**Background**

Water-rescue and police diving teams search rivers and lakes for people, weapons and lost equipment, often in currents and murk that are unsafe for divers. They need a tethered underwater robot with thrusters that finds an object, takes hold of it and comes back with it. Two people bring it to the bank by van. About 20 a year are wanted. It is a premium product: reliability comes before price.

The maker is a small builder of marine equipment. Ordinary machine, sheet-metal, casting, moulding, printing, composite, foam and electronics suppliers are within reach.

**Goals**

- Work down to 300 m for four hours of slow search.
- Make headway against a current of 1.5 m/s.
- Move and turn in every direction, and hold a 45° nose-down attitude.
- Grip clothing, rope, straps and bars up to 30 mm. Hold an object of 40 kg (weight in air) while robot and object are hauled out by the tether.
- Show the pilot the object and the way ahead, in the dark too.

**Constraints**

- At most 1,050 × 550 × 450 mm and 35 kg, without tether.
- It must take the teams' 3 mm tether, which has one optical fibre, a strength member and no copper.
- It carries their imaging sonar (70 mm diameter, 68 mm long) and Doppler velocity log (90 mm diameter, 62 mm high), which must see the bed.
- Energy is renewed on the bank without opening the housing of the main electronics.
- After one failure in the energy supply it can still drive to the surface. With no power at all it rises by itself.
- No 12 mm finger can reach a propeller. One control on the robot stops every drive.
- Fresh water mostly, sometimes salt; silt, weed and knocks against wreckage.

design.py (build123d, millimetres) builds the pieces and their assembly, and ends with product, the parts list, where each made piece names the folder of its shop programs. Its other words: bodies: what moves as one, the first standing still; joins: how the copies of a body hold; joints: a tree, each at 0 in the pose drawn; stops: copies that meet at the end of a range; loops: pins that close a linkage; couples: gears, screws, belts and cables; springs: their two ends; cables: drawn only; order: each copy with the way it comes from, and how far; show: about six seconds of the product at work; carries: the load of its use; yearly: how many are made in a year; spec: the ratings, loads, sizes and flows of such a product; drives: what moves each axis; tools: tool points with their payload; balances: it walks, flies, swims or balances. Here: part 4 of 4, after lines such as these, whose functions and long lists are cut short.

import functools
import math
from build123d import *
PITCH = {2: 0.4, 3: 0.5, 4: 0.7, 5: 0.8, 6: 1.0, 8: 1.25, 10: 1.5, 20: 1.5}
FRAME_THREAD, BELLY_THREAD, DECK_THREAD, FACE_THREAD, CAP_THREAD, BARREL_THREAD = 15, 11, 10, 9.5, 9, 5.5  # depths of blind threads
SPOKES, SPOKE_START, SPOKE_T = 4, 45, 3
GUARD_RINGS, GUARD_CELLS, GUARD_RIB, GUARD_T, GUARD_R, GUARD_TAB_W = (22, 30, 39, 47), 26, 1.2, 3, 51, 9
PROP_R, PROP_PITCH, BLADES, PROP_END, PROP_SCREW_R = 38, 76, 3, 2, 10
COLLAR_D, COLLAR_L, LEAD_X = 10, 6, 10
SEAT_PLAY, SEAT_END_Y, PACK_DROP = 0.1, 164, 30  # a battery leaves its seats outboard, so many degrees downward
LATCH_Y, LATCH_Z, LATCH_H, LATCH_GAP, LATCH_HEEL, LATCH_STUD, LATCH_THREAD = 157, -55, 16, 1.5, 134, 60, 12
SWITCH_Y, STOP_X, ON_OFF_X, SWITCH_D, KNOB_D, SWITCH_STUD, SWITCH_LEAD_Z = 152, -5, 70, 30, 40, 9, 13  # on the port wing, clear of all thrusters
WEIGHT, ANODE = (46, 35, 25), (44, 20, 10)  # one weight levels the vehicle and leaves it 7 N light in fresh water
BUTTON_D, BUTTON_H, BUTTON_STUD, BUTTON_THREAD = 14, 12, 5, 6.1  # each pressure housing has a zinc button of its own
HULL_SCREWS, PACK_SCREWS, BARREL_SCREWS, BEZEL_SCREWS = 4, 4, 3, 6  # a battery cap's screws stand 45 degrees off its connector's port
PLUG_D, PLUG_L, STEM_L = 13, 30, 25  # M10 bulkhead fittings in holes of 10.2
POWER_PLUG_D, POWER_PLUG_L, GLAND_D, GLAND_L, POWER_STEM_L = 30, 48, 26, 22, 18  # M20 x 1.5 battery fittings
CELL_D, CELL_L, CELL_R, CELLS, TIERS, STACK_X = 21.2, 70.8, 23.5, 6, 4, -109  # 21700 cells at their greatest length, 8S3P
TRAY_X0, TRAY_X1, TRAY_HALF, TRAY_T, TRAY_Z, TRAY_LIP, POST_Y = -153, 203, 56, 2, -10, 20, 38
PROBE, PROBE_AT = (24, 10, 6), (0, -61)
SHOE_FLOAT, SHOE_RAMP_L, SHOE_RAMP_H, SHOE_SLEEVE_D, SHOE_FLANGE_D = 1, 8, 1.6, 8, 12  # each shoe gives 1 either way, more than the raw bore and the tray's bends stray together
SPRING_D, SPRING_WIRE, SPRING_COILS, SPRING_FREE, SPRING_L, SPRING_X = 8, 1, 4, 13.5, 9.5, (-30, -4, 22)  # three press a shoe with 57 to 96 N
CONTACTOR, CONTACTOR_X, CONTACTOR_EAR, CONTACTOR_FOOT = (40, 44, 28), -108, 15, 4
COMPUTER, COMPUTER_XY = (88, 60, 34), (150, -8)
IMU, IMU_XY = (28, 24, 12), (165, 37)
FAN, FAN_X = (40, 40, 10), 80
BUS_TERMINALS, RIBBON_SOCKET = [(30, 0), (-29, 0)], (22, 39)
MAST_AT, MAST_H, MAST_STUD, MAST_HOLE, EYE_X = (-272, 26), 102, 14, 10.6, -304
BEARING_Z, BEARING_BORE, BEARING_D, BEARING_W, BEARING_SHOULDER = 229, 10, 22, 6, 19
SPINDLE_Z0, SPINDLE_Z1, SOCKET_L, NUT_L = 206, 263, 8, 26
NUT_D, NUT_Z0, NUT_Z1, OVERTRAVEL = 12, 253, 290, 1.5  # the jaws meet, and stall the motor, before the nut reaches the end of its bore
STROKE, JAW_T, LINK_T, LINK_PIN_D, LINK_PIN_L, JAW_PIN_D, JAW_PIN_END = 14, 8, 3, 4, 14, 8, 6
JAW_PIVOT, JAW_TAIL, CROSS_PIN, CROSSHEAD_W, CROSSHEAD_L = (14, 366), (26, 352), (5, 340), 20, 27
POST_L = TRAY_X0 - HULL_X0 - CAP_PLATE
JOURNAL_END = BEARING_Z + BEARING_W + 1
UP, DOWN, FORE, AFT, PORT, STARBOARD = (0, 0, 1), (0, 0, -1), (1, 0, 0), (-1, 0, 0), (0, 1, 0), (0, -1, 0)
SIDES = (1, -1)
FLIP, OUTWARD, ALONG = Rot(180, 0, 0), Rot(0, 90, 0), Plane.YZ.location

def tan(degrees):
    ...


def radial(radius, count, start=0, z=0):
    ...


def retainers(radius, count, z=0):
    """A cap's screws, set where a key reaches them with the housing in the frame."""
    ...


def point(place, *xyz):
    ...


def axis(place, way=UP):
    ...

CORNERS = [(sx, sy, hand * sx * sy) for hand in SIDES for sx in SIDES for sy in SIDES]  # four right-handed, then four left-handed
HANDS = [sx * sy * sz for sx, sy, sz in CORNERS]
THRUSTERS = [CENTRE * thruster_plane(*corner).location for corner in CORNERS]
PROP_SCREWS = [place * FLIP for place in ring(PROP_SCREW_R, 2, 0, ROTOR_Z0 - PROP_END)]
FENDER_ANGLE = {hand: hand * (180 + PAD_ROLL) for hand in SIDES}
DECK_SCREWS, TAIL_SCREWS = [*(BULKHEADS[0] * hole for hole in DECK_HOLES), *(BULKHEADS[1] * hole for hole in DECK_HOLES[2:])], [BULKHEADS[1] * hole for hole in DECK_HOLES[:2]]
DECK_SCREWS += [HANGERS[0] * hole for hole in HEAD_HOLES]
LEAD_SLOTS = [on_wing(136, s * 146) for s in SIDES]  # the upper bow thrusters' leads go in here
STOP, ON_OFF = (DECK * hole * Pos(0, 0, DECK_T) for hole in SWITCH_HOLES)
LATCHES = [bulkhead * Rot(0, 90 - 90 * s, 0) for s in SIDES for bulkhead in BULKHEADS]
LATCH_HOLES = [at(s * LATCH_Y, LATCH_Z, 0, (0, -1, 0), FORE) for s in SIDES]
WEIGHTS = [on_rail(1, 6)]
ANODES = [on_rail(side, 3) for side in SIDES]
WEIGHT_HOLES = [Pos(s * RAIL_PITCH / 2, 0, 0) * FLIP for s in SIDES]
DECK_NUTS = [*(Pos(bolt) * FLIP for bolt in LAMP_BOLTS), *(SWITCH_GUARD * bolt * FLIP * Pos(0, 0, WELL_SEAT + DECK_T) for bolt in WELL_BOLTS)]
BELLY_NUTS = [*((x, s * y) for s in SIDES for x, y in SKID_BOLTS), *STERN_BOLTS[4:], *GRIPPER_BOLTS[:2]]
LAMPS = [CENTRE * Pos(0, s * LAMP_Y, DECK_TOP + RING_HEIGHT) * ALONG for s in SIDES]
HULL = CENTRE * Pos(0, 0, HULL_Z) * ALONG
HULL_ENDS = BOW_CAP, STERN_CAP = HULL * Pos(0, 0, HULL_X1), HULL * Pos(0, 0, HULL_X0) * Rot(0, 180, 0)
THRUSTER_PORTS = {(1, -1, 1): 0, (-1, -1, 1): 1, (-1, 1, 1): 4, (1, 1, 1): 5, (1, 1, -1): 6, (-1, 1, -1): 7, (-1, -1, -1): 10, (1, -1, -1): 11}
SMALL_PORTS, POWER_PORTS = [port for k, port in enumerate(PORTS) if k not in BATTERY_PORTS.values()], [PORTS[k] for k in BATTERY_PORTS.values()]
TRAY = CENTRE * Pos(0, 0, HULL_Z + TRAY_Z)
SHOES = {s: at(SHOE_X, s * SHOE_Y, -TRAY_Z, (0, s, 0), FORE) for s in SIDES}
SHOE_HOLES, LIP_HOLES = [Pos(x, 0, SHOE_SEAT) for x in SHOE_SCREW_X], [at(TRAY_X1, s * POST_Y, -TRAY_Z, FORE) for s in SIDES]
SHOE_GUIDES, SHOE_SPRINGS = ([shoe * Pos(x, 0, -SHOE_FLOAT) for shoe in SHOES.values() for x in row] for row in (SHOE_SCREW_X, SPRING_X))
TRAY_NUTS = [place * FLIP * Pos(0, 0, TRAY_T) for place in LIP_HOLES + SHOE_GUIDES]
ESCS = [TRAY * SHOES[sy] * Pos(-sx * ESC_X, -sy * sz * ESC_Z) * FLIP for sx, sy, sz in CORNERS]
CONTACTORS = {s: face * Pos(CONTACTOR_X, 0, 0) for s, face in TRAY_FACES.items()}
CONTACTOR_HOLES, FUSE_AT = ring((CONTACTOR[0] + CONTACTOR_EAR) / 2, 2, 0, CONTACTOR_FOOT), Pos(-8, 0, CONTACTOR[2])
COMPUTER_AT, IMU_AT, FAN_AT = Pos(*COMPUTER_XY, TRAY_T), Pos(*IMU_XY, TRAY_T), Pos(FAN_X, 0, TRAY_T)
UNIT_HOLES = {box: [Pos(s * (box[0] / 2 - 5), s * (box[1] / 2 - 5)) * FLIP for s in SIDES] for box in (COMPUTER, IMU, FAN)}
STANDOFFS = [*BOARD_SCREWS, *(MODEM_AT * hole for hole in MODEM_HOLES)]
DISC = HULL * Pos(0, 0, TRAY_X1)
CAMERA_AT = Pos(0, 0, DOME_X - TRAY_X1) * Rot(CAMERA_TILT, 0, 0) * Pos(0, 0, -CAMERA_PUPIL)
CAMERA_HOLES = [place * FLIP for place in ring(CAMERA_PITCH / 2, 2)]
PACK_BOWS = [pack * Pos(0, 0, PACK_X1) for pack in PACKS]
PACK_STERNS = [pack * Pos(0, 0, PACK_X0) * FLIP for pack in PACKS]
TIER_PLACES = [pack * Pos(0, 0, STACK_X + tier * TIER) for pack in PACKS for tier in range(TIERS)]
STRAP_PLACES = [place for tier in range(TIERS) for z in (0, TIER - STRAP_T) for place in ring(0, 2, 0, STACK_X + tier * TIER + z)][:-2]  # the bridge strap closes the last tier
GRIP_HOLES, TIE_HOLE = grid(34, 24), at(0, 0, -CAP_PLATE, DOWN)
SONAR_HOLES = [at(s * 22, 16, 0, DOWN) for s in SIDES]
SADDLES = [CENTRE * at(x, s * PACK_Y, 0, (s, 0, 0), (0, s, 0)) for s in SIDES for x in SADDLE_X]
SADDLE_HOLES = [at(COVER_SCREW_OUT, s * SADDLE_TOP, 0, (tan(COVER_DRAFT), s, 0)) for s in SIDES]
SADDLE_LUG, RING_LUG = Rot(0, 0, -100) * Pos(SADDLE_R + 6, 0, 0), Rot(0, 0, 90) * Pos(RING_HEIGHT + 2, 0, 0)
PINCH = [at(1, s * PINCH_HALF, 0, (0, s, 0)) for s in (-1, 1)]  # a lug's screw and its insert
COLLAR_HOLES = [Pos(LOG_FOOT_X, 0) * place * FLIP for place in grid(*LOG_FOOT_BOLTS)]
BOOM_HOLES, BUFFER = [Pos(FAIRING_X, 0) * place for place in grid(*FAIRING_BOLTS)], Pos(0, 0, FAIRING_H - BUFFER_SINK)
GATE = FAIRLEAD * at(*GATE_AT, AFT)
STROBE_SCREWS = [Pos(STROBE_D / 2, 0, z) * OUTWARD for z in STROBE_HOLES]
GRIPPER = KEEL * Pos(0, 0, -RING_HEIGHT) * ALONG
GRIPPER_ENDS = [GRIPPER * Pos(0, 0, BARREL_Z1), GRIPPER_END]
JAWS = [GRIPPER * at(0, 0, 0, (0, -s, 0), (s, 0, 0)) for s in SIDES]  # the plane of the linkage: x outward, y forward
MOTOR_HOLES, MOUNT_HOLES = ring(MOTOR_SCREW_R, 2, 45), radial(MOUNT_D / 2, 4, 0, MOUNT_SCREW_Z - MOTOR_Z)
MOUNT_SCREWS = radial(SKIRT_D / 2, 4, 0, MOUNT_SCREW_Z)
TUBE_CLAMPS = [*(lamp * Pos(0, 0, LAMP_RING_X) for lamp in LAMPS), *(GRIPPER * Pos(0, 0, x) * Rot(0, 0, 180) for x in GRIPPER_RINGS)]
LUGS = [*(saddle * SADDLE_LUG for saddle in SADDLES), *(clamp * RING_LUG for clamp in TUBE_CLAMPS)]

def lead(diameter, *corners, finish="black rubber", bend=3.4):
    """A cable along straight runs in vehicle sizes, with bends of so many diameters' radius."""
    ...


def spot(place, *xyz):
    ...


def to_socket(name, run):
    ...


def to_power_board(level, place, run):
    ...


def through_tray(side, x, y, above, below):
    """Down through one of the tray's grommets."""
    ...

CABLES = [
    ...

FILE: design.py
    lead(1.5, *(spot(TRAY * CONTACTORS[-1], 10, 16, CONTACTOR[2] + z) for z in (0, 23)), *to_socket("lower contactor", 36), finish="white plastic"),
    lead(1.2, *reversed(to_power_board(1, RIBBON_SOCKET, 32)), *through_tray(-1, -6, -3, 40, 26), *to_socket("upper throttles", 16), finish="grey plastic"),
    lead(1.2, *reversed(to_power_board(-1, RIBBON_SOCKET, 22)), *to_socket("lower throttles", 22), finish="grey plastic"),
    lead(3, spot(TRAY * COMPUTER_AT, -COMPUTER[0] / 2, -25, 20), *through_tray(-1, 8, 0, 22, 32), *to_socket("computer", 26)),
    lead(2, *(spot(TRAY * IMU_AT, IMU[0] / 2 + x, 0, 6) for x in (0, 9)), (190, 61, 12), (190, 61, -38), (188, 20, -64), *to_socket("inertial", 26), finish="grey plastic"),
    lead(1.5, *(spot(HULL, PROBE_AT[0] - 7, PROBE_AT[1], TRAY_X1 - PROBE[2] - x) for x in (0, 12)), *to_socket("leak", 20), finish="white plastic"),
    lead(1.5, spot(TRAY * FAN_AT, -8, -FAN[1] / 2, 7), *through_tray(-1, 0, -3, 9, 29), *to_socket("fan", 20), finish="red plastic"),
]


# ---------------------------------------------------------------- pieces
def made(material, finish, *names):
    return {name: {"folder": name.lower().replace(" ", "_"), "material": material, "finish": finish} for name in names}


def standard(sizes):
    return {name: {"bought": size, "finish": "stainless steel"} for size, names in sizes.items() for name in names.split(", ")}


def unit(name, grams, finish, material="aluminium", threads=()):
    return {"bought": name, "grams": grams, "finish": finish, "material": material, "threads": list(threads)}


def threads(size, length, places=(Pos(),), male=False):
    return [{"male": male, "d": size, "pitch": PITCH[size], "from": point(place), "to": point(place, 0, 0, -length)} for place in places]


BLACK, ANODISED, STEM = "#1d1e22 plastic", "black anodised", threads(10, STEM_L, male=True)
GEAR_MOTOR, STROBE_UNIT = "planetary gear motor 22 mm, 12 V 20 W, 24:1, 0.5 N m", "recovery strobe with its own cell, 300 m"
THRUSTER_MOTOR = "frameless flooded brushless motor 28.8 V 400 W: potted stator of 9 teeth, outer rotor of 12 magnets with shaft"
THRUST_BEARING, POWER_STEM, SWITCH_STEM = "thrust ball bearing 51100, 10 x 24 x 9, 14 kN static", threads(20, POWER_STEM_L, male=True), threads(10, SWITCH_STUD, male=True)
CONNECTORS = {  # no plug fits the socket of another service
    "Hull connector": "3 poles 20 A", "Lighting connector": "2 poles 10 A", "Gripper connector": "4 poles 5 A", "Deck connector": "5 poles 5 A", "Log connector": "6 poles 3 A",
    "Sonar connector": "8 poles 3 A for Ethernet", "Antenna connector": "coaxial 50 ohm"}
PIECES = {
    **made("aluminium 6061-T6", ANODISED, "Cradle", "Yoke", "Leg", "Hull tube", "Bow cap", "Stern cap", "Dome bezel", "Battery tube", "Battery bow cap", "Battery stern cap",
           "Gripper barrel", "Gripper head", "Gripper cap", "Motor mount", "Crosshead", "Jaw", "Gripper cheek", "Tube clamp", "Hanger", "Tail plate", "Battery clamp"),
    **made("aluminium 6061-T6", "aluminium", "Heat shoe"),
    **made("aluminium 5052-H32", ANODISED, "Belly plate", "Deck", "Port skid", "Starboard skid", "Stern bracket"),
    **made("aluminium 5052-H32", "aluminium", "Tray"),
    **made("stainless steel 316", "stainless steel", "Trim weight", "Spindle", "Jaw link", "Jaw pin", "Push rod"),
    **made("stainless steel 304", "stainless steel", "Shoe spring"),
    **made("phosphor bronze", "bronze", "Drive nut"),
    **made("copper", "copper", "Cell strap", "Bridge strap"),
    **made("acetal (POM)", BLACK, "Log collar", "Stack plate", "Jaw spacer"),
    **made("PA12", BLACK, "Nozzle", "Motor base", "Nose cone", "Tail cone", "Right propeller", "Left propeller", "Fender", "Right arm", "Left arm",
           "Cell holder", "Handle", "Cover saddle", "Sonar cup", "Tray disc", "Dock collar", "Switch guard"),
    **made("PA12", "#8d8f9c plastic", "Guard"),
    **made("PA12", "white plastic", "Stern fairing"),
    **made("ASA", "white plastic", "Side cover"),
    **made("HDPE", "#f4622d plastic", "Float trim"),
    **made("foam", "white paint", "Top float", "Stern float"),  # all floats are closed-cell PVC subsea foam, grade HCP 50: 250 kg/m3, crushes at 50 bar, needs no skin
    **made("foam", "black paint", "Shoulder float", "Keel float"),
    **made("FR4", "green plastic", "Power board", "Control board"),
    **standard({  # A4 stainless; threads in metal that have no lock nut are set with medium threadlocker, the clamp studs with strong
        "ISO4762 M2x6": "Motor screw", "ISO4762 M3x12": "Pad screw, Camera screw", "ISO4762 M4x10": "Tray screw, Disc screw, Battery cap screw", "ISO4762 M4x14": "Sonar screw",
        "ISO4762 M4x16": "Pinch screw, Contactor screw", "ISO4762 M4x20": "Bezel screw", "ISO4762 M4x35": "Cheek screw", "ISO4762 M5x14": "Handle screw, Clamp screw, Switch guard screw",
        "ISO4762 M5x20": "Hanger screw", "ISO4762 M5x25": "Lug screw, Arm screw", "ISO4762 M5x35": "Fork screw", "ISO4762 M5x70": "Yoke screw",
        "ISO7380 M3x6": "Propeller screw, Unit screw, Board screw, Barrel screw", "ISO7380 M3x10": "Strobe screw, Probe screw", "ISO7380 M4x10": "Deck screw, Hull screw", "ISO7380 M4x12": "Shoe screw",
        "ISO7380 M3x16": "Controller screw", "ISO7380 M3x25": "Converter screw", "ROD M6x60": "Clamp stud", "ISO7089 M6": "Clamp washer", "ISO7040 M6": "Keeper nut",
        "ISO7380 M5x12": "Cover screw, Belly screw, Rail screw", "ISO7380 M4x16": "Tail screw, Fairing screw", "ISO7380 M5x10": "Skid screw, Bracket screw", "ISO7380 M5x16": "Stern screw", "ISO7380 M5x20": "Log collar screw", "ISO7380 M5x25": "Float screw",
        "ISO4026 M3x3": "Collar screw, Spindle screw", "ISO4026 M4x6": "Mount screw", "TAPPING 2.9x6.5": "Fairlead screw", "TAPPING 2.9x13": "Nose screw, Guard screw", "TAPPING 2.9x16": "Fender screw",
        "ISO4035 M10": "Mast nut, Hull port nut, Battery port nut, Switch nut", "ISO10511 M4": "Cheek nut, Contactor nut", "ISO7040 M5": "Tie nut, Fork nut", "ISO4035 M8": "Eye nut",
        "CLINCH M4": "Tray nut", "CLINCH M5": "Belly nut, Deck nut", "STANDOFF M3x8": "Board standoff", "ROD M5x365": "Tie rod", "ROD M6x30": "Leg stud", "ISO2338 4x14": "Link pin",
        "BEARING 6900": "Bearing inner ring, Bearing outer ring"}),
    "Pad insert": {"bought": "INSERT M3x5"}, "Pinch insert": {"bought": "INSERT M4x6"}, "Cover insert": {"bought": "INSERT M5x8"},
    **{name: {"bought": f"ORING {size}", "material": "rubber NBR"} for name, size in
       {"Hull seal": "135x3.5", "Dome seal": "99x3.5", "Battery seal": "68x3.5", "Barrel seal": "26.5x2", "Rod seal": "8x1.5"}.items()},
    "Thruster stator": unit(THRUSTER_MOTOR, 62, "copper", "steel"),
    "Thruster rotor": unit(THRUSTER_MOTOR, 68, "stainless steel", "stainless steel 316", threads(3, 4.9, [hole * Pos(0, 0, -PROP_END) for hole in PROP_SCREWS])),
    "Sleeve bearing": unit("flanged plastic plain bearing 5 x 7 x 7, water-lubricated", 0.3, "#d8d2b0 plastic", "acetal (POM)"),
    "Shaft collar": unit("shaft collar DIN 705 A5", 3, "stainless steel", "stainless steel 316", threads(3, 2.5, radial(COLLAR_D / 2, 1, 180, COLLAR_L / 2))),
    "Wing nut": unit("self-locking wing nut M6 with nylon insert", 7, "stainless steel", "stainless steel 316", threads(6, -7.8)),
    "Foot": unit("rubber buffer 40 x 25 with M6 stud", 38, "black rubber", "rubber EPDM", threads(6, -12, male=True)),
    "Anode": unit("zinc anode 44 x 20 x 10, tapped M5", 48, "zinc", "zinc", threads(5, ANODE[2], WEIGHT_HOLES)),
    "Float insert": unit("bond-in threaded insert M5, 14 x 20", 7, "aluminium", threads=threads(5, 20)),
    "Mast": unit("potted satellite and radio antenna with steel M10 stud", 45, "#e8e0e0 plastic", "acetal (POM)", threads(10, MAST_STUD, male=True)),
    "Tether eye": unit("eye bolt DIN 580 M8", 55, "stainless steel", "stainless steel 316", threads(8, 13, male=True)),
    "Lamp": unit("subsea LED lamp 10 to 48 V 15 W, 1500 lm, beam 135 deg, with plug", 110, ANODISED),
    "Dome": unit("acrylic dome port 96, 300 m", 104, "clear", "acrylic"),
    **{name: unit(f"keyed subsea bulkhead connector M10, {contacts}, with face seal and plug", 18, BLACK, threads=STEM) for name, contacts in CONNECTORS.items()},
    "Tether connector": unit("optical subsea bulkhead connector M10, one single-mode fibre, with face seal, plug and pigtail", 55, "stainless steel", "stainless steel 316", STEM),
    "Battery connector": unit("keyed subsea bulkhead connector M20 x 1.5, 2 socket contacts 80 A, with face seal and swivel elbow plug", 110, BLACK, threads=POWER_STEM),
    "Power gland": unit("subsea cable gland M20 x 1.5 for 13 mm cable, 300 m, with face seal", 35, ANODISED, threads=POWER_STEM),
    "Stop switch": unit("oil-filled subsea stop switch, latching mushroom 40, normally closed, 36 V 5 A", 55, "red paint", "acetal (POM)", SWITCH_STEM),
    "Power switch": unit("oil-filled subsea rotary switch with bar knob, 36 V 5 A", 50, BLACK, "acetal (POM)", SWITCH_STEM),
    "Button anode": unit("zinc button anode 14 x 12 with M4 stud", 11, "zinc", "zinc", threads(4, BUTTON_STUD, male=True)),
    "Arm sleeve": unit("flanged compression limiter M5 x 14, knurled", 3, "stainless steel", "stainless steel 316"),
    "Shoe sleeve": unit("flanged spacer sleeve M4, 8 x 6", 2.4, "stainless steel", "stainless steel 316"),
    "Depth sensor": unit("pressure sensor M10, 30 bar, with face seal", 12, ANODISED, threads=STEM),
    "Vent plug": unit("vacuum test plug and relief valve M10, with face seal", 12, ANODISED, threads=STEM),
    "Tray post": unit("hexagon spacer M4 x 50", 15, "nickel", "brass", threads(4, 7, male=True) + threads(4, 10, [Pos(0, 0, POST_L)])),
    "Camera": unit("low-light USB camera 5 V 2 W with lens of 110 x 80 deg", 45, BLACK, threads=threads(3, 8, CAMERA_HOLES)),
    "Leak probe": unit("leak sensor probe 3.3 V with sponge tip", 2, "#d8d2b0 plastic", "FR4", threads(3, PROBE[2])),
    "Cover washer": unit("rubber washer 5 x 11 x 1.5, tight on its screw", 0.15, "black rubber", "rubber EPDM"),
    "Fairlead washer": unit("rubber washer 3 x 12 x 1.5", 0.2, "black rubber", "rubber EPDM"),
    "Buffer ring": unit("rubber cord ring 90 x 7", 14, "black rubber", "rubber EPDM"),
    "Oval grommet": unit("oval rubber grommet for a slot 36 x 18 in 2 sheet", 1.7, "black rubber", "rubber EPDM"),
    "Grommet": unit("split rubber grommet 10 x 14 for 2 sheet", 0.8, "black rubber", "rubber EPDM"),
    "Motor controller": unit("sensorless brushless motor controller 60 V 25 A on an aluminium base", 22, "#2456a8 paint"),
    "Gap pad": unit("soft thermal gap pad 110 x 60 x 1.5, 3 W/mK, self-adhesive, with slip film outside", 28, "#8d8f9c rubber", "silicone"),
    "Main contactor": unit("solid-state contactor 60 V 100 A, conducts both ways, with precharge", 110, BLACK, threads=threads(4, 8, [FUSE_AT])),
    "Logic fuse": unit("terminal fuse 58 V 7.5 A in a holder with M4 stud", 8, BLACK, "PBT-GF30 V0", threads(4, 6, male=True)),
    "Vision computer": unit("vision computer 12 V 15 W with heat sink", 230, ANODISED, threads=threads(3, 8, UNIT_HOLES[COMPUTER])),
    "Fibre converter": unit("fibre converter with Ethernet switch 12 V 3 W", 70, "aluminium"),
    "Inertial unit": unit("inertial sensor 5 V", 15, "#e07a1f paint", threads=threads(3, 8, UNIT_HOLES[IMU])),
    "Fan": unit("radial fan 40 x 40 x 10, 5 V 1 W", 14, BLACK, "PBT-GF30", threads(3, 8, UNIT_HOLES[FAN])),
    "Cell": unit("lithium-ion cell 21700, 3.6 V 5 Ah 25 A", 69, "#3c9a6a plastic", "steel"),
    "Insulating ring": unit("self-adhesive fish-paper ring 21 x 11 x 0.3", 0.1, "#5a7a62 paper", "card"),
    "Battery manager": unit("battery protection module (BMS) 8S 75 A, common port, with 80 A fuse and thermistor", 65, "green plastic", "FR4"),
    "Sonar": unit("imaging sonar 18 to 36 V 15 W, 300 m, with plug", 450, BLACK, threads=threads(4, 10, SONAR_HOLES)),
    "Band clamp": unit("worm-drive hose clamp 70 to 90 x 5", 12, "stainless steel", "stainless steel 316"),
    "Velocity log": unit("Doppler velocity log sensor 90 x 62, 12 to 48 V 4 W, 300 m, with plug", 530, BLACK, "acetal (POM)"),
    "Strobe": unit(STROBE_UNIT, 28, "#f4452d plastic", "PC", threads(3, 9, STROBE_SCREWS)),
    "Strobe lens": unit(STROBE_UNIT, 5, "#dfe3ee plastic", "PC"),
    "Rod pin": unit("spring pin ISO 8752 2 x 20", 0.3, "stainless steel", "stainless spring steel 301"),
    "Nut pin": unit("spring pin ISO 8752 2 x 10", 0.15, "stainless steel", "stainless spring steel 301"),
    "Rod bush": unit("plastic plain bearing 8 x 10 x 6", 0.25, "#d8d2b0 plastic", "acetal (POM)"),
    "Rod wiper": unit("press-in wiper ring 8 x 12 x 3", 0.4, "black rubber", "rubber NBR"),
    "Thrust bearing seat": unit(THRUST_BEARING, 7, "steel", "steel"),
    "Thrust bearing runner": unit(THRUST_BEARING, 13, "steel", "steel"),
    "Gear motor": unit(GEAR_MOTOR, 105, "steel", "steel", threads(2, 4, MOTOR_HOLES)),
    "Gear motor shaft": unit(GEAR_MOTOR, 1.8, "steel", "steel"),
}
PIECES["Cover screw"]["finish"] = PIECES["Deck screw"]["finish"] = PIECES["Tail screw"]["finish"] = PIECES["Fairlead screw"]["finish"] = "blackened stainless steel"
PIECES["Battery stern cap"]["threads"] = threads(5, FACE_THREAD, [TIE_HOLE])
PIECES["Cradle"]["threads"] = threads(6, LATCH_THREAD, LATCH_HOLES)
PIECES["Spindle"]["threads"] = threads(6, SPINDLE_Z1 - JOURNAL_END - 1, [Pos(0, 0, SPINDLE_Z1)], male=True)
PIECES["Drive nut"]["threads"] = threads(6, -NUT_L, [Pos(0, 0, NUT_Z0)])


# ---------------------------------------------------------------- order of assembly
def some(name, count=1, block=0):
    """The names of one block of a piece's copies."""
    return [f"{name}-{block * count + k + 1}" for k in range(count)]


def put(copies, way=None, travel=60):
    return {"put": [copies] if isinstance(copies, str) else copies, **({"from": way, "travel": travel} if way else {})}


def each(copies, places, travel=30):
    """Fasteners that each come along their own axis."""
    return [put(copy, axis(place), travel) for copy, place in zip(copies, places)]


def group(name, way, travel, *steps):
    return [{"group": name, "steps": list(steps)}, put(f"@{name}", way, travel)]


def handed(name, k):
    return f"{'Right' if HANDS[k] > 0 else 'Left'} {name}-{k % 4 + 1}"


def thruster_steps(k):
    place, own = THRUSTERS[k], lambda name, count=1: some(name, count, k)
    nose, tail, pad = axis(place), axis(place, DOWN), axis(place, FORE)
    outer, *others = (axis(place * hole) for hole in radial(GUARD_R, SPOKES, FENDER_ANGLE[HANDS[k]]))
    return [*group(
        f"thruster {k + 1}", (CORNERS[k][0], 0, 0), 300,
        put(own("Motor base")), put(own("Sleeve bearing", 2)[0], nose), put(own("Sleeve bearing", 2)[1], tail), put(own("Thruster stator") + own("Thruster rotor"), tail),  # the stator is bonded before the rotor goes in
        put(own("Shaft collar"), nose), put(own("Collar screw"), -pad), put(handed("propeller", k), tail), put(own("Propeller screw", 2), tail),
        put(own("Nose cone"), nose), put(own("Nose screw", 2), nose), put(own("Nozzle"), tail), put(own("Pad insert", 4), pad), put(own("Tail cone"), tail),
        put(own("Guard", 2)[0], nose), put(own("Guard", 2)[1], tail), *(put(own("Guard screw", 6)[j::3], way) for j, way in enumerate(others)),
        put(own("Fender"), outer), put(own("Fender screw", 2), outer), put(handed("arm", k), pad), put(own("Pad screw", 4), pad, 100), put(own("Arm sleeve", 3), (CORNERS[k][0], 0, 0), 200)),
        put(own("Arm screw", 3), (CORNERS[k][0], 0, 0), 200)]


def pinch_steps(k):
    return each(some("Pinch insert", 1, k) + some("Pinch screw", 1, k), (LUGS[k] * hole for hole in reversed(PINCH)))


def clamp_steps(k):
    return [put(some("Tube clamp", 1, k), AFT, 140), *each(some("Pinch screw", 1, len(SADDLES) + k), [TUBE_CLAMPS[k] * RING_LUG * PINCH[0]])]

def sealed_cap(cap, seals, way, *steps):
    return group(cap, way, 520, put(cap), *(put(seal, -Vector(way)) for seal in seals), *steps)


def tier_straps(j):
    """The straps on a tier's aft end, and those on its forward end."""
    k, tier = divmod(j, TIERS)
    straps = some("Cell strap", len(STRAP_PLACES), k)[4 * tier:4 * tier + 4]
    return straps[:2], straps[2:] or some("Bridge strap", 1, k)


def tier_steps(j):
    rings, (aft, forward) = some("Insulating ring", CELLS, j), tier_straps(j)
    return group(f"tier {j + 1}", FORE, 320, put(some("Cell holder", 1, j)), put(some("Cell", CELLS, j), FORE, 80), put(rings[:3], FORE), put(rings[3:], AFT), put(aft, AFT), put(forward, FORE))


def battery_steps(k):
    own, bow, stern = lambda name, count=1: some(name, count, k), PACK_BOWS[k], PACK_STERNS[k]
    tiers = [step for tier in range(TIERS) for step in tier_steps(k * TIERS + tier)]
    saddles = [step for j, way in ((2 * k, AFT), (2 * k + 1, FORE)) for step in (
        put(some("Cover saddle", 1, j), way, 130), *each(some("Cover insert", 2, j), (SADDLES[j] * hole for hole in SADDLE_HOLES)), *pinch_steps(j))]
    return group(
        f"battery {k + 1}", (0, SIDES[k], -tan(PACK_DROP)), 120, put(own("Battery tube")), *saddles, put(own("Dock collar"), AFT),
        *sealed_cap(*own("Battery stern cap"), some("Battery seal", 2, k + 2), AFT,
                    put(own("Battery connector") + some("Vent plug", 1, k + 1) + some("Button anode", 1, k + 2), AFT), put(own("Battery port nut"), FORE), put(own("Tie rod"), FORE),
                    *(put(copy, FORE, 330) for copy in (own("Tie nut", 2)[0], own("Battery manager"), own("Stack plate", 2)[0])), *tiers,
                    *(put(copy, FORE) for copy in (own("Stack plate", 2)[1], own("Tie nut", 2)[1]))),
        *sealed_cap(*own("Battery bow cap"), own("Battery seal", 2), FORE),
        *each(own("Battery cap screw", PACK_SCREWS) + some("Battery cap screw", PACK_SCREWS, k + 2), (end * hole for end in (bow, stern) for hole in retainers(1, PACK_SCREWS))),
        put(own("Handle"), FORE), put(own("Handle screw", 4), FORE, 160),
        put(own("Side cover"), (0, SIDES[k], 0)),
        *(step for name in ("Cover washer", "Cover screw") for step in each(own(name, 4), (place * hole for place in SADDLES[2 * k:2 * k + 2] for hole in SADDLE_HOLES))))


TRAY_STEPS = [
    put(some("Tray post", 2), FORE), *group("tray", FORE, 60, put("Tray-1"), *each(some("Board standoff", len(STANDOFFS)), (place * FLIP for place in STANDOFFS)), *each(some("Tray nut", len(TRAY_NUTS)), TRAY_NUTS), put(some("Oval grommet", 2, 1), UP)),
    put(some("Tray screw", 2), FORE, 20),
    *group("camera", FORE, 60, put("Tray disc-1"), put("Camera-1", FORE), put(some("Camera screw", 2), axis(DISC * CAMERA_AT, DOWN)), put("Leak probe-1", AFT), put("Probe screw-1", FORE)),
    put(some("Disc screw", 2), FORE),
    *(step for k, s in enumerate(SIDES) for step in (
        *group(f"shoe {k + 1}", (0, s, 0), 60, put(some("Heat shoe", 1, k)), put(some("Shoe spring", len(SPRING_X), k), (0, -s, 0))),
        *(put(some(name, count, k), (0, s, 0)) for name, count in (("Shoe sleeve", len(SHOE_HOLES)), ("Shoe screw", len(SHOE_HOLES)), ("Gap pad", 1))))),
    *(put(some(name, count, k), axis(place), 25) for k, place in enumerate(ESCS) for name, count in (("Motor controller", 1), ("Controller screw", 2))),
    *each(some("Main contactor", 2), CONTACTORS.values(), 60), put(some("Contactor screw", 2), UP), put(some("Contactor nut", 2), DOWN), *each(some("Logic fuse", 2), CONTACTORS.values()),
    *(step for k, name in enumerate(("Vision computer-1", "Inertial unit-1", "Fan-1")) for step in (put(name, UP), put(some("Unit screw", 2, k), DOWN))),
    put("Fibre converter-1", DOWN), put(some("Converter screw", 2), DOWN),
    *(step for k, (name, way) in enumerate((("Power board-1", UP), ("Power board-2", DOWN), ("Control board-1", DOWN))) for step in (put(name, way), put(some("Board screw", 4, k), way)))]
HULL_STEPS = group(
    "hull", UP, 200, put("Hull tube-1"), put("Hanger-1", FORE), put("Hanger-2", AFT),
    *sealed_cap("Bow cap-1", some("Hull seal", 2), FORE, put("Dome seal-1", FORE), put("Dome-1", FORE), put("Dome bezel-1", FORE, 80), put(some("Bezel screw", BEZEL_SCREWS), FORE, 80)),
    *sealed_cap("Stern cap-1", some("Hull seal", 2, 1), AFT,
                put(some("Power gland", 2) + some("Button anode", 2), AFT),
                put([*some("Hull connector", len(THRUSTER_PORTS)), *(f"{name} connector-1" for name in ("Tether", "Antenna", "Sonar", "Log", "Lighting", "Deck")), "Gripper connector-2", "Depth sensor-1", "Vent plug-1"], AFT),
                put(some("Hull port nut", len(SMALL_PORTS)), FORE), *TRAY_STEPS),
    *each(some("Hull screw", 2 * HULL_SCREWS), (end * hole for end in HULL_ENDS for hole in retainers(1, HULL_SCREWS))))
GRIPPER_STEPS = group(
    "gripper", DOWN, 100, put("Gripper head-1"),
    put("Rod seal-1", FORE), put("Rod seal-2", FORE), put("Rod bush-1", FORE), put("Rod wiper-1", FORE),
    *group("push rod", AFT, 140, put("Push rod-1"), put("Drive nut-1", AFT), put("Nut pin-1", PORT)), put("Crosshead-1", FORE), put("Rod pin-1", PORT),
    *group("gripper drive", AFT, 80, put(["Gear motor-1", "Gear motor shaft-1"]), put("Motor mount-1", FORE), put(some("Motor screw", 2), FORE),
           *group("spindle", FORE, 40, put("Spindle-1"), put(["Bearing inner ring-1", "Bearing outer ring-1"], FORE), put(["Thrust bearing runner-1", "Thrust bearing seat-1"], AFT)), put("Spindle screw-1", PORT)),
    *each(some("Mount screw", len(MOUNT_SCREWS)), (GRIPPER * hole for hole in MOUNT_SCREWS)), put("Barrel seal-1", AFT, 120), put("Barrel seal-2", AFT, 120), put("Gripper barrel-1", AFT, 150),
    *clamp_steps(3), *clamp_steps(2), *sealed_cap("Gripper cap-1", some("Barrel seal", 2, 1), AFT, put("Gripper connector-1", AFT)),
    *each(some("Barrel screw", 2 * BARREL_SCREWS), (end * hole for end in GRIPPER_ENDS for hole in retainers(1, BARREL_SCREWS))),
    *(step for k, links in enumerate((("Jaw link-1", "Jaw link-2"), ("Jaw link-4", "Jaw link-3"))) for step in (
        *group(f"link {k + 1}", DOWN, 40, put(links[0]), put(some("Link pin", 2, k), UP)), put(some("Jaw", 1, k), UP), put(links[1], UP))),
    *group("lower cheek", DOWN, 40, put("Gripper cheek-1"), put(some("Jaw pin", 2), UP), put(["Jaw spacer-1", "Jaw spacer-4"], UP)),
    put(["Jaw spacer-2", "Jaw spacer-3"], UP), put("Gripper cheek-2", UP), put(some("Cheek screw", 2), UP), put(some("Cheek nut", 2), DOWN), put("Button anode-5", PORT))
ORDER = [
    put("Belly plate-1"), put(some("Belly nut", len(BELLY_NUTS)), UP), put(some("Cradle", 2), UP), put(some("Belly screw", 2), DOWN), put(some("Leg stud", 4), DOWN), put(some("Leg", 4), DOWN), put(some("Foot", 4), DOWN),
    put(["Port skid-1", "Starboard skid-1"], DOWN, 100), put(some("Skid screw", 6), DOWN, 100),
    put(some("Trim weight", len(WEIGHTS)) + some("Anode", 2), DOWN, 100),
    *each(some("Rail screw", 2 * len(WEIGHTS + ANODES)), (place * hole for place in WEIGHTS + ANODES for hole in WEIGHT_HOLES)), put("Keel float-1", DOWN, 100),
    *HULL_STEPS, put(some("Yoke", 2), UP, 100), put(some("Yoke screw", 4), UP, 100),
    *group("deck", UP, 160, put("Deck-1"), put(some("Deck nut", len(DECK_NUTS)), DOWN), put(some("Grommet", 2), UP), *each(some("Oval grommet", 2), LEAD_SLOTS), put(["Float trim-1", "Tail plate-1"], UP),
           *group("float", UP, 60, put("Top float-1"), put(some("Float insert", 4), DOWN)), put(some("Float screw", 4), DOWN),
           put(["Mast-1", "Tether eye-1"], UP, 120), put(["Mast nut-1", "Eye nut-1"], DOWN),
           put(["Stop switch-1", "Power switch-1"], axis(STOP)), put(some("Switch nut", 2), axis(STOP, DOWN)), put("Switch guard-1", axis(STOP)), put(some("Switch guard screw", 2), axis(STOP)), put(some("Shoulder float", 2), DOWN)),
    *each(some("Deck screw", len(DECK_SCREWS)), DECK_SCREWS, 120), put(some("Tail screw", 4), UP, 120),
    *(step for k in range(len(THRUSTERS)) for step in thruster_steps(k)),
    *(step for k in range(len(LAMPS)) for step in group(f"lamp {k + 1}", UP, 120, put(some("Lamp", 1, k)), *clamp_steps(k))), put(some("Clamp screw", 4), UP, 120),
    *GRIPPER_STEPS, put(some("Clamp screw", 2, 2) + some("Hanger screw", 2), DOWN, 100),
    *group("stern", DOWN, 220, put("Stern bracket-1"), put(["Strobe-1", "Strobe lens-1"], STARBOARD), put(some("Strobe screw", 2), PORT),
           *group("velocity log", AFT, 130, put("Log collar-1"), put("Velocity log-1", UP), put("Lug screw-1", PORT)), put(some("Log collar screw", len(COLLAR_HOLES)), DOWN)),
    put(some("Stern screw", 4) + some("Bracket screw", 2), DOWN, 100),
    *group("fairing", AFT, 120, put("Stern fairing-1"), put("Stern float-1", DOWN), put("Buffer ring-1", UP), put("Fairlead washer-1", axis(GATE)), put("Fairlead screw-1", axis(GATE))),
    put(some("Fairing screw", len(BOOM_HOLES)), UP),
    put(some("Clamp stud", len(LATCHES)), DOWN), *battery_steps(0), *battery_steps(1), *(put(some(name, len(LATCHES)), DOWN) for name in ("Battery clamp", "Clamp washer", "Wing nut", "Keeper nut")),
    *group("sonar", FORE, 60, put("Sonar cup-1"), put("Sonar-1", FORE, 100), put(some("Sonar screw", 2), AFT), put("Band clamp-1", FORE)), put(some("Fork screw", 2), STARBOARD), put(some("Fork nut", 2), PORT, 30),
]

# ---------------------------------------------------------------- product
SIDE_NAMES = ("port", "starboard")
SPINDLE_TURNS = -360 * STROKE / PITCH[6]
ALL_CELLS = some("Cell", CELLS * len(TIER_PLACES))


def pairs(first, second, how):
    """Joins each copy of the first list to its share of the second."""
    return [[copy, second[k * len(second) // len(first)], how] for k, copy in enumerate(first)]


def controllers(side):
    return [copy for k, (_, sy, _) in enumerate(CORNERS) if sy == side for copy in some("Motor controller", 1, k) + some("Controller screw", 2, k)]


def thrust(surge=0, heave=0, yaw=0):
    """Propeller angles after so many degrees of each manoeuvre."""
    return {f"thruster {k + 1}": hand * (-sx * surge + sz * heave + sx * sy * yaw) for k, ((sx, sy, sz), hand) in enumerate(zip(CORNERS, HANDS))}


product = {
    "name": "Tethered underwater robot",
    "yearly": 20,
    "balances": True,
    "pieces": PIECES,
    "bodies": {
        "frame": ["Belly plate-1"],
        **{f"propeller {k + 1}": [handed("propeller", k), *some("Thruster rotor", 1, k), *some("Shaft collar", 1, k), *some("Collar screw", 1, k), *some("Propeller screw", 2, k)] for k in range(len(THRUSTERS))},
        "spindle": ["Spindle-1", "Gear motor shaft-1", "Spindle screw-1", "Bearing inner ring-1", "Thrust bearing runner-1"],
        "push rod": ["Push rod-1", "Crosshead-1", "Rod pin-1", "Drive nut-1", "Nut pin-1"],
        **{f"{side} jaw": some("Jaw", 1, k) for k, side in enumerate(SIDE_NAMES)},
        **{f"{side} link": some("Jaw link", 2, k) + some("Link pin", 2, k) for k, side in enumerate(SIDE_NAMES)},
        **{f"{side} shoe": some("Heat shoe", 1, k) + some("Gap pad", 1, k) + controllers(SIDES[k]) for k, side in enumerate(SIDE_NAMES)},
    },
    "joins": [
        *pairs(some("Belly nut", len(BELLY_NUTS)), ["Belly plate-1"], "press"), *pairs(some("Deck nut", len(DECK_NUTS)), ["Deck-1"], "press"), *pairs(some("Board standoff", len(STANDOFFS)) + some("Tray nut", len(TRAY_NUTS)), ["Tray-1"], "press"),
        *pairs(some("Cradle", 2) + some("Yoke", 2), ["Hull tube-1"], "clamp"), *pairs(some("Battery clamp", len(LATCHES)), some("Battery tube", 2), "clamp"),
        *([yoke, tube, "clamp"] for tube in some("Battery tube", 2) for yoke in some("Yoke", 2)),
        *pairs(some("Arm sleeve", 24), some("Right arm", 4) + some("Left arm", 4), "press"),
        *pairs(some("Float insert", 4), ["Top float-1"], "glue"), *pairs(some("Shoulder float", 2), ["Deck-1"], "glue"), ["Keel float-1", "Belly plate-1", "glue"], ["Stern float-1", "Stern fairing-1", "glue"],
        *pairs(some("Tube clamp", 2), some("Lamp", 2), "clamp"), *pairs(some("Tube clamp", 2, 1), ["Gripper barrel-1"], "clamp"),
        *(join for j in range(len(TIER_PLACES)) for straps in tier_straps(j) for join in pairs(some("Cell", CELLS, j), straps, "weld")),
        *(join for j in range(len(TIER_PLACES)) if j % TIERS for join in pairs(tier_straps(j)[0], tier_straps(j - 1)[1], "solder")),
        *pairs(ALL_CELLS, some("Cell holder", len(TIER_PLACES)), "glue"), *pairs(some("Insulating ring", len(ALL_CELLS)), ALL_CELLS, "glue"),
        *pairs(some("Thruster stator", 8), some("Motor base", 8), "glue"), *pairs(some("Sleeve bearing", 16), some("Motor base", 8), "press"), *pairs(some("Pad insert", 32), some("Nozzle", 8), "press"),  # all inserts in nylon are knurled and melted in
        *pairs(some("Gap pad", 2), some("Heat shoe", 2), "glue"),
        *pairs(some("Cover saddle", 4), some("Battery tube", 2), "clamp"), *pairs(some("Cover insert", 8), some("Cover saddle", 4), "press"), *pairs(some("Pinch insert", 4), some("Cover saddle", 4), "press"),
        ["Band clamp-1", "Sonar cup-1", "clamp"], ["Velocity log-1", "Log collar-1", "clamp"],
        ["Bearing inner ring-1", "Spindle-1", "press"], ["Rod pin-1", "Crosshead-1", "press"], ["Rod pin-1", "Push rod-1", "press"],
        ["Thrust bearing runner-1", "Spindle-1", "press"], ["Nut pin-1", "Drive nut-1", "press"], ["Nut pin-1", "Push rod-1", "press"], *pairs(["Rod bush-1", "Rod wiper-1"], ["Gripper head-1"], "press"),
        *pairs(some("Jaw pin", 2), ["Gripper cheek-1"], "press"), *pairs(some("Jaw pin", 2), ["Gripper cheek-2"], "press"),
        *([pin, link, "press"] for k in range(2) for pin in some("Link pin", 2, k) for link in some("Jaw link", 2, k)),
    ],
    "joints": [
        *({"name": f"thruster {k + 1}", "type": "hinge", "on": "frame", "moves": f"propeller {k + 1}", "at": point(place), "axis": axis(place)} for k, place in enumerate(THRUSTERS)),
        {"name": "gripper", "type": "hinge", "on": "frame", "moves": "spindle", "at": point(GRIPPER, 0, 0, BEARING_Z), "axis": AFT, "range": [SPINDLE_TURNS, 0]},
        {"name": "push rod", "type": "slide", "on": "frame", "moves": "push rod", "at": point(GRIPPER, 0, 0, NUT_Z1), "axis": FORE, "range": [-STROKE, 0]},
        *({"name": f"{side} jaw", "type": "hinge", "on": "frame", "moves": f"{side} jaw", "at": point(place, *JAW_PIVOT), "axis": axis(place, DOWN)} for side, place in zip(SIDE_NAMES, JAWS)),
        *({"name": f"{side} link", "type": "hinge", "on": "push rod", "moves": f"{side} link", "at": point(place, *CROSS_PIN), "axis": UP} for side, place in zip(SIDE_NAMES, JAWS)),
        *({"name": f"{side} shoe", "type": "slide", "on": "frame", "moves": f"{side} shoe", "at": point(TRAY * place), "axis": axis(place), "range": [-SHOE_FLOAT, 0]} for side, place in zip(SIDE_NAMES, SHOES.values())),
    ],
    "loops": [{"between": [f"{side} link", f"{side} jaw"], "at": point(place, *JAW_TAIL), "axis": UP} for side, place in zip(SIDE_NAMES, JAWS)],
    "couples": [{"follows": "push rod", "drive": "gripper", "ratio": PITCH[6] / 360, "between": ["Drive nut-1", "Spindle-1"]}],
    "stops": [
        {"joint": "push rod", "at": 0, "between": some("Jaw", 2)}, {"joint": "push rod", "at": -STROKE, "between": ["Crosshead-1", "Gripper head-1"]},
        *({"joint": f"{side} shoe", "at": end, "between": [*some(name, 1, k), other]} for k, side in enumerate(SIDE_NAMES) for end, name, other in ((0, "Gap pad", "Hull tube-1"), (-SHOE_FLOAT, "Heat shoe", "Tray-1"))),
    ],
    "drives": [
        *({"joint": f"thruster {k}", "by": [f"Thruster stator-{k}", f"Thruster rotor-{k}"], "rated": 0.5, "peak": 0.65, "speed": 21600} for k in range(1, len(THRUSTERS) + 1)),
        {"joint": "gripper", "by": ["Gear motor-1", "Gear motor shaft-1"], "rated": 0.4, "peak": 0.5, "speed": 2000},
    ],
    "tools": [{"on": "Gripper head-1", "at": point(GRIPPER, 0, 0, 400), "payload_kg": 40}],
    "carries": [{"on": some("Jaw pin", 2), "newtons": 392, "way": FORE}],  # a recovered object of 40 kg hangs in line with the gripper
    "springs": [{"copy": f"Shoe spring-{k + 1}", "from": ["frame", point(TRAY * place)], "to": [f"{SIDE_NAMES[k // len(SPRING_X)]} shoe", point(TRAY * place, 0, 0, SPRING_L)]} for k, place in enumerate(SHOE_SPRINGS)],
    "cables": CABLES,
    "order": ORDER,
    "show": [
        {"move": thrust(heave=-720), "seconds": 1.2, "steady": True},
        {"light": True, "move": thrust(heave=-720, yaw=540), "seconds": 1, "steady": True},
        {"move": {**thrust(surge=1080, heave=-720, yaw=540), "gripper": SPINDLE_TURNS}, "seconds": 2, "steady": True},
        {"move": {**thrust(surge=1440, heave=-720, yaw=540), "gripper": 0}, "seconds": 2, "steady": True},
        {"move": thrust(surge=1440, heave=360, yaw=540), "seconds": 1.2, "steady": True},
    ],
    "spec": {
        "grams": 30000, "volts": 28.8, "run_hours": 4, "ip": 68,
        "work": [{"drive": "gripper", "by": "motor", "out": "push rod", "travel": STROKE, "newtons": 710, "rated": 500}],  # over 100 N at the jaws' tips, with 150 N of water on the rod at 300 m
        "loads": [
            {"on": "Tether eye-1", "newtons": 690, "way": AFT},  # vehicle and object, hauled out
            {"on": "Gripper cheek-2", "newtons": 200, "way": DOWN},
            {"on": "Handle-1", "newtons": 320, "way": FORE},  # the vehicle, lifted by one handle
            *({"in": tube, "bar": 30} for tube in ("Hull tube-1", "Battery tube-1")),  # the water presses from outside
        ],
    },
}
